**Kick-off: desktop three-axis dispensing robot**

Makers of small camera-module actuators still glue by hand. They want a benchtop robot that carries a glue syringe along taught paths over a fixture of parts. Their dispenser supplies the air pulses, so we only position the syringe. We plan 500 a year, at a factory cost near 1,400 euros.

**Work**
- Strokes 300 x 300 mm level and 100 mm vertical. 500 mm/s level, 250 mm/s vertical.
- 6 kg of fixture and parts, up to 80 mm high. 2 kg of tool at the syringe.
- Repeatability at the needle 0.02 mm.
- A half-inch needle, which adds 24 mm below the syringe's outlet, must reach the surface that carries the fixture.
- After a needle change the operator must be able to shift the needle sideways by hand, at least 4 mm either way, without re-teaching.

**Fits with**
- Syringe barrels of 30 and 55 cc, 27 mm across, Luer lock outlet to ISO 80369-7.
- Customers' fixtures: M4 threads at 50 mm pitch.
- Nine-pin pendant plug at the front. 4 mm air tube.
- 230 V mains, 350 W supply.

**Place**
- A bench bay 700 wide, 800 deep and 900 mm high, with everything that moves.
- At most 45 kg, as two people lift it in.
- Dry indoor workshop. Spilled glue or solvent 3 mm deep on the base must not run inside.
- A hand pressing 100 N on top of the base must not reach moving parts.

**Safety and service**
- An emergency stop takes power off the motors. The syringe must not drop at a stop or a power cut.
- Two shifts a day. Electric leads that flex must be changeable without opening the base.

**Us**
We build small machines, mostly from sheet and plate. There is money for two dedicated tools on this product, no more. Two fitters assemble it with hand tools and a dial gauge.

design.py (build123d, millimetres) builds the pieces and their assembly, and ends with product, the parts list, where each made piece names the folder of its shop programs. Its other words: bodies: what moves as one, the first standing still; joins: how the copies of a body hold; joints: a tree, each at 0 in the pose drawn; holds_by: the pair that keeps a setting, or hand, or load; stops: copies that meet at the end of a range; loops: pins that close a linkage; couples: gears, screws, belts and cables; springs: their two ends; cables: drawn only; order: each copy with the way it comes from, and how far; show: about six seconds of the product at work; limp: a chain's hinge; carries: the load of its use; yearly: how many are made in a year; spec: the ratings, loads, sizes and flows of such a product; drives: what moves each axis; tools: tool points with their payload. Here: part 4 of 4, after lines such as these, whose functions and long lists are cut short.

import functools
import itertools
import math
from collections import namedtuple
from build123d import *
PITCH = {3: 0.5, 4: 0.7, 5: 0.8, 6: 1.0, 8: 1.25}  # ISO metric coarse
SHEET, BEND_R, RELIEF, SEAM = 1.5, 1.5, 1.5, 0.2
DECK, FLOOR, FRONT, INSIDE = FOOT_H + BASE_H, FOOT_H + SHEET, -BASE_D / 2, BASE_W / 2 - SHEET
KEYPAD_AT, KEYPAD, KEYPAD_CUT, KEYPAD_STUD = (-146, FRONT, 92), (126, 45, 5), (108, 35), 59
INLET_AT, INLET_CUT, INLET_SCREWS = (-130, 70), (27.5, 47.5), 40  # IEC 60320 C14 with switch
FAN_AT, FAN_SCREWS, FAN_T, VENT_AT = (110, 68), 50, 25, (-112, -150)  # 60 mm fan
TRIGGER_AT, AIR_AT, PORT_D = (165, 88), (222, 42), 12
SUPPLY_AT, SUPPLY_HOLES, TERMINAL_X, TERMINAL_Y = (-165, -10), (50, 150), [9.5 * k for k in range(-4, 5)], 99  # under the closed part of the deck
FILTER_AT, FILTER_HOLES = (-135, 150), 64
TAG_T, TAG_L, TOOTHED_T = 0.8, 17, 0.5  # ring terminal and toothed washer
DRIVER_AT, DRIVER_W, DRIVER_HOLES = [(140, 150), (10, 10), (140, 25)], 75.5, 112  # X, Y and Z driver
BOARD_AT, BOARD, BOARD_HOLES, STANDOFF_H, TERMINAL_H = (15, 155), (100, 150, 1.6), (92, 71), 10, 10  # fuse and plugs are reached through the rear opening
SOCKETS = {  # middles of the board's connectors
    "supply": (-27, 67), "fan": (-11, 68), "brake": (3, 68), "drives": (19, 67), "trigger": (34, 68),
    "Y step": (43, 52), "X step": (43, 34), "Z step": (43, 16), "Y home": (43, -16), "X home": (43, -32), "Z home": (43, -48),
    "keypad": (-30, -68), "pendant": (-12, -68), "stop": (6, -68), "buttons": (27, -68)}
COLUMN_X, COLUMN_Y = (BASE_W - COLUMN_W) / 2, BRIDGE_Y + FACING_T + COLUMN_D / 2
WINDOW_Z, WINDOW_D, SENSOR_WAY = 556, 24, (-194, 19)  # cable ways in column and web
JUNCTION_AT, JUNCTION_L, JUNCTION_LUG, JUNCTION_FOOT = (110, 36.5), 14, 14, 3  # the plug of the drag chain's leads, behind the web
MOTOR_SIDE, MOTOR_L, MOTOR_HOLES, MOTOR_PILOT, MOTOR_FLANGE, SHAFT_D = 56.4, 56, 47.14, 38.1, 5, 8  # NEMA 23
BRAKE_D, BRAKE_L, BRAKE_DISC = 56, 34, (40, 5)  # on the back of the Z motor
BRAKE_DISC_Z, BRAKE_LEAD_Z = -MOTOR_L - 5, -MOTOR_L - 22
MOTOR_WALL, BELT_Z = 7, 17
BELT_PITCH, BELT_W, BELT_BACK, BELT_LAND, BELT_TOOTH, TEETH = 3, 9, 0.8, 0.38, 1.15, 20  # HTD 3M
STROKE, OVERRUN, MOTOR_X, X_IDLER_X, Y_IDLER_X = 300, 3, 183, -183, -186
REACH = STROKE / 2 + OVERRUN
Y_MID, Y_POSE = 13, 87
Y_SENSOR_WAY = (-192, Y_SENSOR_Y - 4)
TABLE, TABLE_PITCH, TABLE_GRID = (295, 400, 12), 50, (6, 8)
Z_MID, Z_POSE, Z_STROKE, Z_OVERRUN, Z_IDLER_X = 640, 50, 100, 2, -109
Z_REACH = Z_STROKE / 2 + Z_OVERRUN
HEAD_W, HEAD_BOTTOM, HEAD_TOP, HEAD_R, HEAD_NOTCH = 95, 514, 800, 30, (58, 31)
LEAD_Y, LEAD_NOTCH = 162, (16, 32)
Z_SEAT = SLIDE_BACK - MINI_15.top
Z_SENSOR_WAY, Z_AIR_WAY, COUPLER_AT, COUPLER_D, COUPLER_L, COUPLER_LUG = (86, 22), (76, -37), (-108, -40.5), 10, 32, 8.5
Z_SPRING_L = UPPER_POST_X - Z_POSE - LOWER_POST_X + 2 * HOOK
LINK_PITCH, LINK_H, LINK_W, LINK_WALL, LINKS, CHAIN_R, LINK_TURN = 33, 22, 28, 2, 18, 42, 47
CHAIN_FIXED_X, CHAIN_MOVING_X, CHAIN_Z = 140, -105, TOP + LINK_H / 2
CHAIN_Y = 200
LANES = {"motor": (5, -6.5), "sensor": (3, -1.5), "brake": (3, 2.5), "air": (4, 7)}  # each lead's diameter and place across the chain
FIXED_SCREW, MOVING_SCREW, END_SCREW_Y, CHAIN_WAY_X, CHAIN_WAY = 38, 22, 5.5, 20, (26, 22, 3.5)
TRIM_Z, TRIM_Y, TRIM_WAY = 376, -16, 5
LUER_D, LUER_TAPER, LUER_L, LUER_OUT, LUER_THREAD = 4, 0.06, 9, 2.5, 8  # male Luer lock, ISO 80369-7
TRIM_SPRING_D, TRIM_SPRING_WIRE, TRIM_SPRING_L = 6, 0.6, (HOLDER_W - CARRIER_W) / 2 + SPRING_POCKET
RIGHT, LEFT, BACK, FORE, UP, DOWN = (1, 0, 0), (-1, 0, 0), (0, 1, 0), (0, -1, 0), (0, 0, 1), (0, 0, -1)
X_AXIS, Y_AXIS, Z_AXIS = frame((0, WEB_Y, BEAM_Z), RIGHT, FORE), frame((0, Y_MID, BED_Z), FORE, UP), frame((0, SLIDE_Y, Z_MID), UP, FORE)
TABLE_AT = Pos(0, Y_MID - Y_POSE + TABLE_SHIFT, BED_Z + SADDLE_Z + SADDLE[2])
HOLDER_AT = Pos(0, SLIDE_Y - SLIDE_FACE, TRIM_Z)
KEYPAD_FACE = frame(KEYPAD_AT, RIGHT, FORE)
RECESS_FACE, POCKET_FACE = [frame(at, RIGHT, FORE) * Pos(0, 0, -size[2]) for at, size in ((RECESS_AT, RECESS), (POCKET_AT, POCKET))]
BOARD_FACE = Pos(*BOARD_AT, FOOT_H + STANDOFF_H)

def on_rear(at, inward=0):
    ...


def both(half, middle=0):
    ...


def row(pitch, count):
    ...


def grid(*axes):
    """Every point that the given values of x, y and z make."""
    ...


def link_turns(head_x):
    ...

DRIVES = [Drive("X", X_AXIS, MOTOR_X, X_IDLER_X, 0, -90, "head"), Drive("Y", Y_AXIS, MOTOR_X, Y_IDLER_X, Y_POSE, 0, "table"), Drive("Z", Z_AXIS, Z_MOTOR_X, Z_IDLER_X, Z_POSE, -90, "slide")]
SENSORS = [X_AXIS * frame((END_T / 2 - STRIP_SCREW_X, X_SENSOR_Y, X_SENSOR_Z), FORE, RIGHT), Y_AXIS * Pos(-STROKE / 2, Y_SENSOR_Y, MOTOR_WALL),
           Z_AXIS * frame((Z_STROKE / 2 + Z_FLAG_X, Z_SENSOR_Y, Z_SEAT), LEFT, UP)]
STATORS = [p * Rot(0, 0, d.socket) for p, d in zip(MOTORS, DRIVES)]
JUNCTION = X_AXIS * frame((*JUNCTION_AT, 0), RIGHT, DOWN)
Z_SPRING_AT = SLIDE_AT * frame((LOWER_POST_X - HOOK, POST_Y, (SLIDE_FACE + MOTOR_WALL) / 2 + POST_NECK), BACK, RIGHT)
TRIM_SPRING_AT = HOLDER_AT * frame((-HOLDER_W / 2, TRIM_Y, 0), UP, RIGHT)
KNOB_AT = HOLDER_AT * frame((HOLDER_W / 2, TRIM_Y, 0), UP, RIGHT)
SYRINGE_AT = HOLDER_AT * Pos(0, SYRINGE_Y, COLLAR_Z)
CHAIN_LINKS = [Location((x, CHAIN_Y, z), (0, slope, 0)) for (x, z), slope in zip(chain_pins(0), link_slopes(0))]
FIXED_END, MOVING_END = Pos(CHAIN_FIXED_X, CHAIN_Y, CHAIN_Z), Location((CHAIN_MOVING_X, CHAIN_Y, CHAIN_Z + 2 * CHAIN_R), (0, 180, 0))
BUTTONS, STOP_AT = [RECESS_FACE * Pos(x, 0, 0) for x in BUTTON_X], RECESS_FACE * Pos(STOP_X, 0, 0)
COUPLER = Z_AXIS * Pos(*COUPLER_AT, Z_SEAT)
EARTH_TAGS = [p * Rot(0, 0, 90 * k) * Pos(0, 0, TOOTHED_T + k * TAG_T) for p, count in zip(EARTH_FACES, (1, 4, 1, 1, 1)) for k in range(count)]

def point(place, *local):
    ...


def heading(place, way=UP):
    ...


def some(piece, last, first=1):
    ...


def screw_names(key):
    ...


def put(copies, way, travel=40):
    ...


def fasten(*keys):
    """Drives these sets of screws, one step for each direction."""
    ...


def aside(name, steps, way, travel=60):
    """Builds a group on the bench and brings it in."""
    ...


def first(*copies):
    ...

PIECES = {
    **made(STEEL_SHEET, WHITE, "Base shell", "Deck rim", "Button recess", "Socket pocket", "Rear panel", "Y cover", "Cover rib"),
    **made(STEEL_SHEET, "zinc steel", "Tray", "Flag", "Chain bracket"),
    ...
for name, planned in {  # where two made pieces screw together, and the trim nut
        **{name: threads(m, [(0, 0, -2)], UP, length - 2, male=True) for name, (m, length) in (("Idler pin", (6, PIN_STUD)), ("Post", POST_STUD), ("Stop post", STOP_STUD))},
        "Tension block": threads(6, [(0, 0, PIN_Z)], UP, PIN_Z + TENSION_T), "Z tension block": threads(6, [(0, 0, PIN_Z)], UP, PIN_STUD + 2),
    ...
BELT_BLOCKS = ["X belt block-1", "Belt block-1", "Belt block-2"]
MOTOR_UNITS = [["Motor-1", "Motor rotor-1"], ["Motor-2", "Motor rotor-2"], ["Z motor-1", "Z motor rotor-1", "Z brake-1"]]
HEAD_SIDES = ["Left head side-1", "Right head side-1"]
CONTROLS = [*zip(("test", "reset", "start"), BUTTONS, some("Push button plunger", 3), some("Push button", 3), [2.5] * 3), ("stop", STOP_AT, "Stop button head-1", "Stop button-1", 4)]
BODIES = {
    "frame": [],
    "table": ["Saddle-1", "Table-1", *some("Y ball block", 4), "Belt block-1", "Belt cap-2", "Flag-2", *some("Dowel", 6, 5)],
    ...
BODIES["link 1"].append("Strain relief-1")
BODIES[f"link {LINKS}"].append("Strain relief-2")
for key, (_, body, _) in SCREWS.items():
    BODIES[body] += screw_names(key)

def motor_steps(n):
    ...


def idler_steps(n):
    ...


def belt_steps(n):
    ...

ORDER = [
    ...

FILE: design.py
    *aside("bridge", [
        first("X beam-1"), put(some("Dowel", 12, 11), LEFT), put(some("Dowel", 14, 13), RIGHT), put(["Chain socket-1", "Chain plug-1"], BACK, 70), *fasten("chain socket"),
        put("Sensor cable bush-1", BACK, 70), put(some("X rail", 2), FORE, 60), *fasten("X rails"), put(some("X ball block", 2), RIGHT, 260),
        *motor_steps(1), put("Tension block-1", BACK, 70), *idler_steps(1), *aside("X belt", [first("X belt block-1"), *belt_steps(1)], FORE),
        *aside("right end", [first("Beam end block-1"), put("Bumper-1", LEFT), fasten("X bumpers")[0]], FORE),
        *aside("left end", [first("Beam end block-2"), put(["Bumper-2", "Home sensor-1"], RIGHT), fasten("X bumpers")[1], *fasten("X sensor")], FORE), *fasten("X ends"),
        *aside("carriage", [first("X carriage-1"), put(some("Dowel", 8, 7), FORE), put("Flag-1", LEFT), *fasten("X flag")], FORE), *fasten("X carriage", "X clamp"),
        put("Left column-1", LEFT), *aside("right column", [first("Right column-1"), put("Column cable bush-1", LEFT)], RIGHT),
        *fasten("beam", "X jack", "X lock"), put(some("Column cap", 2), UP), *fasten("column caps")], UP, 80),
    *fasten("columns"), put([*some("Narrow strip", 2), "Wide strip-1"], FORE), *fasten("strips"), put(some("Column facing", 2), FORE), *fasten("facings"),
    # Z axis
    *aside("Z module", [
        first("Z back plate-1"), put(some("Head cable bush", 2), BACK), put("Z rail-1", FORE), *fasten("Z rails"), put("Z ball block-1", UP, 180), put("Z ball block-2", UP, 140),
        put([*some("Stop post", 3, 2), "Home sensor-3", "Air coupler-1"], FORE), *fasten("air coupler", "Z sensor"), put("Z tension block-1", FORE), *fasten("Z lock", "Z jack"),
        put("Z motor bracket-1", FORE), *fasten("Z bracket"), put("Post-1", FORE), *motor_steps(3), *idler_steps(3)], FORE, 120), *fasten("Z plate"),
    *aside("Z slide", [first("Z slide-1"), put("Belt block-2", FORE), *fasten("Z clamp"), put("Post-2", FORE), put(["Stop post-1", "Flag-3"], BACK), *fasten("Z flag"),
                       put("Buffer sleeve-1", BACK)], FORE),
    *fasten("Z slide"), *belt_steps(3), put("Z spring-1", FORE),
    # Electrics
    *aside("tray", [
        first("Tray-1"), put(some("Clinch nut M4", 3), RIGHT, 10), put(some("Clinch nut M4", 6, 4), LEFT, 10), put([*some("Clinch nut M3", 8), *some("Standoff", 6), *some("Earth stud", 2)], DOWN),
        put(["Power supply-1", "Power supply terminals-1"], UP), put([*some("Stepper driver", 3), "Mains filter-1", "Controller board-1", *some("Toothed washer", 2)], UP),
        *[put(name, UP) for name in some("Earth tag", 5)], put(some("Earth nut", 2), UP),
        *fasten("supply", "drivers", "filter", "board")], DOWN), *fasten("tray"),
    *[put([f"Foot-{n}", f"Foot stud-{n}"], DOWN) for n in range(1, 5)],
    *aside("rear panel", [
        first("Rear panel-1"), put(some("Clinch nut M4", 8, 7), RIGHT, 10), put(some("Clinch nut M4", 10, 9), LEFT, 10), put(some("Clinch nut M3", 10, 9), FORE),
        put(["Earth stud-3", "Mains inlet-1"], BACK), put(["Fan-1", "Trigger socket-1", "Air union-1", "Toothed washer-3"], FORE), put("Earth tag-6", FORE), *fasten("inlet", "fan"),
        put(["Earth nut-3", *some("Nut M4", 4)], FORE), put(some("Port nut", 2), BACK)], BACK), *fasten("rear panel"),
    # Covers and chain
    *aside("head cover", [first("Head cover-1"), put("Right head side-1", RIGHT, 110), put("Left head side-1", LEFT)], UP, 300), *fasten("head cover"),
    put("Chain fixed end-1", UP), *fasten("fixed end"),
    *aside("chain bracket", [first("Chain bracket-1"), put("Chain moving end-1", DOWN), *fasten("moving end"), put(some("Nut M3", 4, 3), DOWN)], LEFT), *fasten("chain bracket"),
    # The links are sprung onto each other's pins, and the strain reliefs closed round the leads
    *[{"put": [name], "in_place": "opened"} for name in some("Chain link", LINKS) + some("Strain relief", 2)], put("Beam rear cover-1", BACK), *fasten("beam cover"),
    # Holder and syringe
    *aside("holder", [
        first("Syringe carrier-1"), put(some("Dowel", 10, 9), BACK), put("Clamp ring-1", FORE), *fasten("ring"), put("Trim rod-1", RIGHT, 70), put("Trim collar-1", RIGHT),
        put("Trim spring-1", LEFT), put("Holder plate-1", BACK), put("Right holder cheek-1", RIGHT), put("Left holder cheek-1", LEFT), *fasten("cheeks"),
        put("Trim knob-1", RIGHT), *fasten("trim lock")], FORE),
    *fasten("holder"), {"put": ["Syringe-1", "Syringe piston-1"], "path": [[0, 0, 100], [0, -60, 0]]}, *fasten("syringe"),
]


def run(body, d, *corners):
    """A cable's way on one body: straight between the corners, and round each at a radius of up to 3.5 diameters."""
    spots = [Vector(*c) for c in corners]
    ways = [(b - a).normalized() for a, b in itertools.pairwise(spots)]
    cuts = [0, *[3.5 * d * math.tan(math.radians(a.get_angle(b)) / 2) for a, b in itertools.pairwise(ways)], 0]
    through = []
    for a, b, way, early, late in zip(spots, spots[1:], ways, cuts, cuts[1:]):
        free = (b - a).length - early - late
        through += [(a + way * early, way), (b - way * late, way)] if free > 2 else [(a + (b - a) * (early / (early + late)), way)]
    through = through[:1] + [now for before, now in itertools.pairwise(through) if (now[0] - before[0]).length > 1]
    return [[body, [round(v, 2) for v in p], [round(v, 3) for v in way]] for p, way in through]


def cable(d, colour, *corners):
    return {"d": d, "finish": f"{colour} plastic", "through": run("frame", d, *corners)}


def from_socket(name, height, pin_x=0):
    """Out of a plug on the controller board, straight up."""
    x, y, z = point(BOARD_FACE, *SOCKETS[name], BOARD[2] + TERMINAL_H * (name in ("supply", "drives")))
    return (x + pin_x, y, z), (x + pin_x, y, height)


def from_tag(n):
    return point(EARTH_TAGS[n - 1], TAG_L, 0, 2.5), point(EARTH_TAGS[n - 1], TAG_L + 14, 0, 2.5)


def to_driver(k, offset, out, height):
    """Down at this distance from a stepper driver, and into its terminal."""
    x, y = DRIVER_AT[k][0] - DRIVER_W / 2, DRIVER_AT[k][1] + offset
    return (x - out, y, height), (x - out, y, FLOOR + 17), (x, y, FLOOR + 17)


def to_motor(k, out):
    """From this distance off a motor's axis, into its socket."""
    return [point(STATORS[k], 0, y, 7 - MOTOR_L) for y in (-out, -MOTOR_SIDE / 2 - 6)]


def terminal(k, height):
    """Up from a screw of the supply: 0 L, 1 N, 2 earth, 3 to 5 minus, 6 to 8 plus."""
    x, y = SUPPLY_AT[0] + TERMINAL_X[k], SUPPLY_AT[1] + TERMINAL_Y
    return (x, y, FLOOR + 18), (x, y, height)


def up_column(low, x, lane, high):
    """Under the right column at the height low, up inside at x from its middle, and out into the beam, high above the middle of the window."""
    x, y, z = COLUMN_X + x, CHAIN_Y + lane, WINDOW_Z + high
    return (x, 130, low), (x, y, low), (x, y, z), (MOTOR_X, y, z)


def to_junction(lead, low, x):
    """Up the column, along the beam and round into the socket of the drag chain's leads."""
    lane, (middle, _, z) = LANES[lead][1], point(JUNCTION)
    return *up_column(low, x, min(lane, 6), 0), (middle - 50, CHAIN_Y + lane, WINDOW_Z), (middle - 50, CHAIN_Y + lane, z), (middle - JUNCTION_L, CHAIN_Y + lane, z)


def through_chain(lead, colour, in_head, before=()):
    """From the plug in the beam, up into one lane of the drag chain, along it and into the head."""
    (d, lane), (middle, _, z) = LANES[lead], point(JUNCTION)
    x, y, top = CHAIN_FIXED_X + CHAIN_WAY_X + 4, CHAIN_Y + lane, CHAIN_Z + 2 * CHAIN_R
    fixed = run("frame", d, *before, (middle + JUNCTION_L, y, z), (x, y, z), (x, y, CHAIN_Z), (CHAIN_FIXED_X - 5, y, CHAIN_Z))
    links = [[f"link {n}", point(place, -LINK_PITCH / 2, lane, 0), heading(place, LEFT)] for n, place in enumerate(CHAIN_LINKS, 1)]
    return {"d": d, "finish": f"{colour} plastic", "through": fixed + links + run("head", d, (CHAIN_MOVING_X - 11, y, top), (CHAIN_MOVING_X - 1, y, top), (CHAIN_MOVING_X + 17 + lane / 2, y, top - 20 - lane / 2), *in_head)}


def into_hood(aside, height):
    return (-HEAD_W / 2 - 10, LEAD_Y + aside, height + 6), (-HEAD_W / 2 + 8, LEAD_Y + aside, height - 3)


def at_filter(side, end, height):
    """Down in front of a tab of the mains filter, and onto it."""
    x, y = FILTER_AT[0] + 12 * side, FILTER_AT[1] + 30 * end
    return (x, y + 11 * end, height), (x, y + 11 * end, FLOOR + 18), (x, y, FLOOR + 18)


# What goes to the rear panel lies in loops, so that the panel can be laid down behind the base
CABLES = [
    # Mains and earth
    *[cable(2.5, colour, point(on_rear(INLET_AT), -7 * side, 14, -32), point(on_rear(INLET_AT), -7 * side, 14, -120), point(on_rear(INLET_AT), -7 * side, -12, -120), *at_filter(side, 1, 58))
      for colour, side in (("brown", -1), ("blue", 1))],
    *[cable(2.5, colour, *terminal(k, height), *at_filter(side, -1, height)) for colour, k, side, height in (("brown", 0, -1, 54), ("blue", 1, 1, 58))],
    cable(2.5, "green", *from_tag(1), (-106, 200, 50), (-106, 135, 50), (-131, 135, 50), (-131, 200, 54), point(on_rear(INLET_AT), 0, -11.5, -32)),
    cable(2.5, "green", *from_tag(2), (-103, 112, 70), (-190, 115, 70), *from_tag(7)[::-1]),
    cable(2.5, "green", *from_tag(3), (-80, 75, 63), *terminal(2, 63)[::-1]),
    cable(2.5, "green", *from_tag(4), (-41, 116, 95), *from_tag(8)[::-1]),
    cable(2.5, "green", *from_tag(5), (-72, 190, 22), (-72, 190, 44), (-85, 135, 44), (-96, 135, 80), (-96, 215, 75), *from_tag(6)[::-1]),
    # 24 V to the board and on to the drivers
    *[cable(2.8, colour, *terminal(k, 51), (-32 + dx, 91 - 6 * dx, 51), *from_socket("supply", 51, dx)[::-1]) for colour, k, dx in (("black", 5, -2.5), ("red", 6, 2.5))],
    *[cable(2.2, colour, *from_socket("drives", high, dx), (x + dx, y, high), *to_driver(k, offset, 16 - dx, high))
      for k, (x, y) in enumerate(((60, 200), (-28, 110), (70, 135))) for colour, dx, offset, high in (("black", -2.5, 12, 60), ("red", 2.5, 17, 65))],
    # Step and direction
    *[cable(3.5, "grey", *from_socket(f"{d.name} step", 56), *to_driver(k, -32, 22, 56)) for k, d in enumerate(DRIVES)],
    # Motors and brake
    cable(5, "grey", *to_driver(0, 34, 22, 88)[::-1], *up_column(88, 5.5, -4, 6), (MOTOR_X - 70, CHAIN_Y - 4, WINDOW_Z + 6), *to_motor(0, 70)),
    cable(5, "grey", *to_driver(1, 34, 32, 74)[::-1], *to_motor(1, 60)),
    cable(5, "grey", *to_driver(2, 34, 38, 94)[::-1], *to_junction("motor", 94, -1)),
    through_chain("motor", "light grey", [*into_hood(-5, 682), *to_motor(2, 80)]),
    cable(3, "grey", *from_socket("brake", 75), (60, 160, 75), *to_junction("brake", 75, 1)),
    through_chain("brake", "light grey", [*into_hood(2, 680), point(STATORS[2], 0, -80, BRAKE_LEAD_Z), point(STATORS[2], 0, -BRAKE_D / 2 - 6, BRAKE_LEAD_Z)]),
    # Home sensors
    cable(3, "grey", *from_socket("X home", 79), *up_column(79, -3.5, -1.5, -6), (SENSOR_WAY[0], CHAIN_Y - 1.5, WINDOW_Z - 6), point(X_AXIS, *SENSOR_WAY, -18),
          point(X_AXIS, *SENSOR_WAY, 20), point(SENSORS[0], -21, 0, 1.8), point(SENSORS[0], -8, 0, 1.8)),
    cable(3, "grey", *from_socket("Y home", 50), (24, 150, 50), (24, 150, 92), point(Y_AXIS, *Y_SENSOR_WAY, -31), point(Y_AXIS, *Y_SENSOR_WAY, MOTOR_WALL + 14), point(SENSORS[1], -13, 0, 1.8), point(SENSORS[1], -8, 0, 1.8)),
    cable(3, "grey", *from_socket("Z home", 83), *to_junction("sensor", 83, 1)),
    through_chain("sensor", "light grey", [*into_hood(-2, 695), point(Z_AXIS, *Z_SENSOR_WAY, Z_SEAT - 29), point(Z_AXIS, *Z_SENSOR_WAY, Z_SEAT + 14),
                                           point(SENSORS[2], -13, 0, 1.8), point(SENSORS[2], -8, 0, 1.8)]),
    # Air
    through_chain("air", "white", [*into_hood(5, 695), point(Z_AXIS, Z_AIR_WAY[0], Z_AIR_WAY[1] - 2, Z_SEAT - 60), point(Z_AXIS, Z_AIR_WAY[0], Z_AIR_WAY[1] - 2, Z_SEAT + 13),
                                   point(COUPLER, COUPLER_L / 2, 0, COUPLER_D / 2)],
                  [point(on_rear(AIR_AT, SHEET), 0, 0, -10), (AIR_AT[0], 130, AIR_AT[1]), *to_junction("air", 70, 0)]),
    # Front controls, fan and trigger
    cable(4, "grey", *from_socket("keypad", KEYPAD_AT[2]), point(KEYPAD_FACE, 0, 0, -50), point(KEYPAD_FACE, 0, 0, -18)),
    cable(4, "grey", *from_socket("pendant", 55), (-30, -70, 55), point(POCKET_FACE, 0, 0, -36), point(POCKET_FACE, 0, 0, -8)),
    *[cable(1.5, "yellow", *from_socket("stop", 58 + pin, pin), point(STOP_AT, x, y, -58), point(STOP_AT, x, y, -34)) for pin, (y, x) in zip(row(2.5, 4), grid(both(3.5), both(3)))],
    *[cable(1.5, "white", *from_socket("buttons", 82 + pin, pin), point(place, x, 0, -50), point(place, x, 0, -37)) for pin, (place, x) in zip(row(2.5, 6), grid(BUTTONS, both(4.75)))],
    cable(3, "black", *from_socket("fan", 100), (50, 170, 100), (68, 170, 100), (68, 236, 90), (FAN_AT[0] - 30, 236, 90)),
    cable(3.5, "grey", *from_socket("trigger", 70), (100, 200, 70), (120, 120, 66), (TRIGGER_AT[0], 120, 66), (TRIGGER_AT[0], 180, 66), point(on_rear(TRIGGER_AT, SHEET), 0, 0, -30),
          point(on_rear(TRIGGER_AT, SHEET), 0, 0, -10)),
]


def sweep(start, end, seconds):
    stations = range(start, end, 10 if end > start else -10)
    return [{"move": {"X": x, **{f"chain {n}": round(now - drawn, 4) for n, (now, drawn) in enumerate(zip(link_turns(x), link_turns(0)), 1)}},
             "seconds": round(seconds / len(stations), 3), "steady": True} for x in [*stations[1:], end]]


RANGES = {"X": both(REACH), "Y": both(REACH, -Y_POSE), "Z": both(Z_REACH, -Z_POSE)}
TIP = point(SYRINGE_AT, 0, 0, -LUER_OUT)  # it comes down to 23 above the table, and a half-inch needle adds 24
product = {
    "name": "Desktop three-axis dispensing robot",
    "yearly": 500,
    "pieces": PIECES,
    "bodies": BODIES,
    "joins": [
        ["Button recess-1", "Base shell-1", "weld"], ["Socket pocket-1", "Base shell-1", "weld"],  # TIG stitches from inside
        *[[name, "Base shell-1", "weld"] for name in some("Deck rim", 2)],  # TIG stitches from below, and seam sealer all round under the powder; the deck's corners are filled too
        *[[name, "Y cover-1", "weld"] for name in some("Cover rib", 2)],  # short TIG stitches, left and right in turn, to keep the cover straight
        *[[name, "Head cover-1", "weld"] for name in HEAD_SIDES], [*HEAD_SIDES, "weld"],  # TIG corner seams, dressed flush
        *[[name, host, "press"] for name, host in zip(some("Clinch nut M3", 14, 11), ["Deck rim-2"] * 2 + ["Deck rim-1"] * 2)],
        *[[name, host, "press"] for name, host in zip(some("Foot dowel", 4), ["Column pad-2"] * 2 + ["Column pad-1"] * 2)],
        *[[name, "Tray-1", "press"] for name in (*some("Clinch nut M4", 6), *some("Clinch nut M3", 8), *some("Standoff", 6), *some("Earth stud", 2))],
        *[[name, "Rear panel-1", "press"] for name in (*some("Clinch nut M4", 10, 7), *some("Clinch nut M3", 10, 9), "Earth stud-3")], ["Earth stud-4", "Base shell-1", "press"],
        *[[name, host, "press"] for name, host in zip(some("Dowel", 14), ["Y bed-1"] * 4 + ["Saddle-1"] * 2 + ["X carriage-1"] * 2 + ["Syringe carrier-1"] * 2 + ["X beam-1"] * 4)],
        *[[f"Bearing outer ring-{n}", f"Idler-{(n + 1) // 2}", "press"] for n in range(1, 7)],
        ["Column cable bush-1", "Right column-1", "snap"],
        ["Sensor cable bush-1", "X beam-1", "snap"], ["Sensor cable bush-2", "Y bed-1", "snap"], *[[name, "Z back plate-1", "snap"] for name in some("Head cable bush", 2)],
        ["Trim knob-1", "Trim rod-1", "glue"], ["Trim collar-1", "Trim rod-1", "glue"],  # thread locker
        ["Buffer sleeve-1", "Stop post-1", "glue"],
    ],
    "joints": [
        *[{"name": d.name, "type": "slide", "on": "head" if d.name == "Z" else "frame", "moves": d.body, "at": point(d.at, d.pose, 0, 0), "axis": heading(d.at, RIGHT),
           "range": RANGES[d.name]} for d in DRIVES],
        *[{"name": f"{d.name} {wheel}", "type": "hinge", "on": "head" if d.name == "Z" else "frame", "moves": f"{d.name} {wheel}", "at": point(d.at, x, 0, BELT_Z),
           "axis": heading(d.at)} for d in DRIVES for wheel, x in (("rotor", d.motor_x), ("idler", d.idler_x))],
        {"name": "trim screw", "type": "hinge", "on": "slide", "moves": "trim screw", "at": point(KNOB_AT), "axis": RIGHT, "range": both(round(TRIM_WAY / PITCH[4] * 360))},
        {"name": "trim", "type": "slide", "on": "slide", "moves": "carrier", "at": point(HOLDER_AT, 0, TRIM_Y, 0), "axis": RIGHT, "range": both(TRIM_WAY),
         "holds_by": [*screw_names("trim lock"), "Holder plate-1"]},  # the lock screw is slackened before the knob is turned; it has no joint of its own
        *[{"name": f"chain {n}", "type": "hinge", "on": f"link {n - 1}" if n > 1 else "frame", "moves": f"link {n}", "at": point(place), "axis": BACK,
           "range": [round(-turn, 4), round(LINK_TURN - turn, 2)], "limp": True} for n, (place, turn) in enumerate(zip(CHAIN_LINKS, link_turns(0)), 1)],
        *[{"name": name, "type": "slide", "on": "frame", "moves": name, "at": point(place), "axis": BACK, "range": [0, travel]} for name, place, _, _, travel in CONTROLS],
    ],
    "loops": [{"between": [f"link {LINKS}", "head"], "at": point(MOVING_END), "axis": BACK}],
    "stops": [
        *[{"joint": axis, "at": RANGES[axis][end], "between": [striker, f"Bumper-{2 * n - end}"]}
          for n, (axis, striker) in enumerate((("X", "X carriage-1"), ("Y", "Saddle-1")), 1) for end in (0, 1)],
        *[{"joint": "Z", "at": at, "between": ["Buffer sleeve-1", name]} for at, name in zip(RANGES["Z"], some("Stop post", 3, 2))],
        *[{"joint": "trim", "at": at, "between": [name, "Holder plate-1"]} for at, name in zip(both(TRIM_WAY), some("Dowel", 10, 9))],
        *[{"joint": name, "at": at, "between": [moving, fixed]} for name, _, moving, fixed, travel in CONTROLS for at in (0, travel)],
    ],
    "couples": [
        *[{"follows": f"{d.name} rotor", "drive": d.name, "ratio": 360 / (TEETH * BELT_PITCH), "between": [f"Pulley-{n}", BELT_BLOCKS[n - 1]], "belt": f"{d.name} belt-1"}
          for n, d in enumerate(DRIVES, 1)],
        *[{"follows": f"{d.name} idler", "drive": f"{d.name} rotor", "between": [f"Idler-{n}", f"Pulley-{n}"], "belt": f"{d.name} belt-1"} for n, d in enumerate(DRIVES, 1)],
        {"follows": "trim", "drive": "trim screw", "ratio": -PITCH[4] / 360, "between": ["Syringe carrier-1", "Trim rod-1"]},
    ],
    "springs": [
        {"copy": "Z spring-1", "from": ["slide", point(Z_SPRING_AT)], "to": ["head", point(Z_SPRING_AT, 0, 0, Z_SPRING_L)]},
        {"copy": "Trim spring-1", "from": ["slide", point(TRIM_SPRING_AT)], "to": ["carrier", point(TRIM_SPRING_AT, 0, 0, TRIM_SPRING_L)]},
    ],
    # 1.2 N m on a pitch radius of 9.55 holds 125 N; half of that is counted on in motion. The Z brake's 1 N m holds 105 N; slide and payload weigh 34 N
    "drives": [{"joint": d.name, "by": parts[:2], "rated": 60, "peak": 125, "speed": 250 if d.name == "Z" else 500, "brake": d.name == "Z"} for d, parts in zip(DRIVES, MOTOR_UNITS)],
    "tools": [{"on": "Syringe carrier-1", "at": TIP, "payload_kg": 2}, {"on": "Table-1", "at": point(TABLE_AT, 0, 0, TABLE[2]), "payload_kg": 6}],
    # Rails: 230 V 2 A from the switched inlet, fused T 4 A, through the filter to the supply, on insulated receptacles.
    #   The inlet's earth has a stud of its own on the tray; from a second stud one wire each goes to shell, supply, inner frame and rear panel.
    #   24 V 14.6 A from the supply to the controller board, behind a 10 A fuse; 5 V 0.5 A and 3.3 V 0.2 A are made on the board.
    #   24 V 6 A through the board's two stop relays, in series, to the three stepper drivers and the dispenser's valve.
    # Motors: X, Y and Z, 2.8 A a phase, each from its own 4.2 A driver by a 4 x 0.5 mm2 cable; X through the right column, Z on through the drag chain.
    # Step, direction and enable: one four-core cable from the board to each driver. There are no encoders.
    # Z brake: 24 V 0.38 A through contacts of its own in both stop relays and a transistor on the board, by a two-core cable in the drag chain. It opens only while the driver holds the slide.
    # The three Z leads part at a plug behind the beam's rear cover, so that the length that flexes in the chain is changed alone.
    # Home sensors: 24 V, one three-core cable each to an input of the board. Test and start: one pair each to an input; reset: one pair to the stop relays.
    # Stop button: each contact in series with the coil of one relay. The relays have linked contacts and hold themselves. Fan: 24 V from the board.
    #   Only Reset pulls them in again, through a diode each, from a capacitor that charges through the break contacts of both in series.
    #   Behind both relays the drivers charge through a resistor, which a transistor then bridges. The board reads both relays back.
    # Keypad and pendant socket: 5 V and serial data from the board. Trigger socket: switched 24 V and the valve transistor.
    # Air: a 4 mm tube from the union in the rear panel to the coupler under the head's right side.
    #   The dispenser with its valve, and the syringe's hose, air cap and needle are the user's
    "cables": CABLES,
    "order": ORDER,
    "show": [
        {"move": {"start": 2.5}, "seconds": 0.15}, {"move": {"start": 0, "Y": 30}, "seconds": 0.35}, *sweep(0, -120, 0.5),
        {"move": {"Z": -95}, "seconds": 0.6}, *sweep(-120, 120, 1.2), {"move": {"Y": -200}, "seconds": 1.1}, *sweep(120, -120, 1.2), {"move": {"Y": 30}, "seconds": 1.1},
        {"move": {"Z": 0, "Y": 0}, "seconds": 0.5}, *sweep(-120, 0, 0.5),
    ],
    "carries": [{"on": ["Table-1"], "newtons": 60}, {"on": ["Holder plate-1"], "newtons": 20}],
    "spec": {"grams": 36400, "volts": 230, "watts": 350},
}
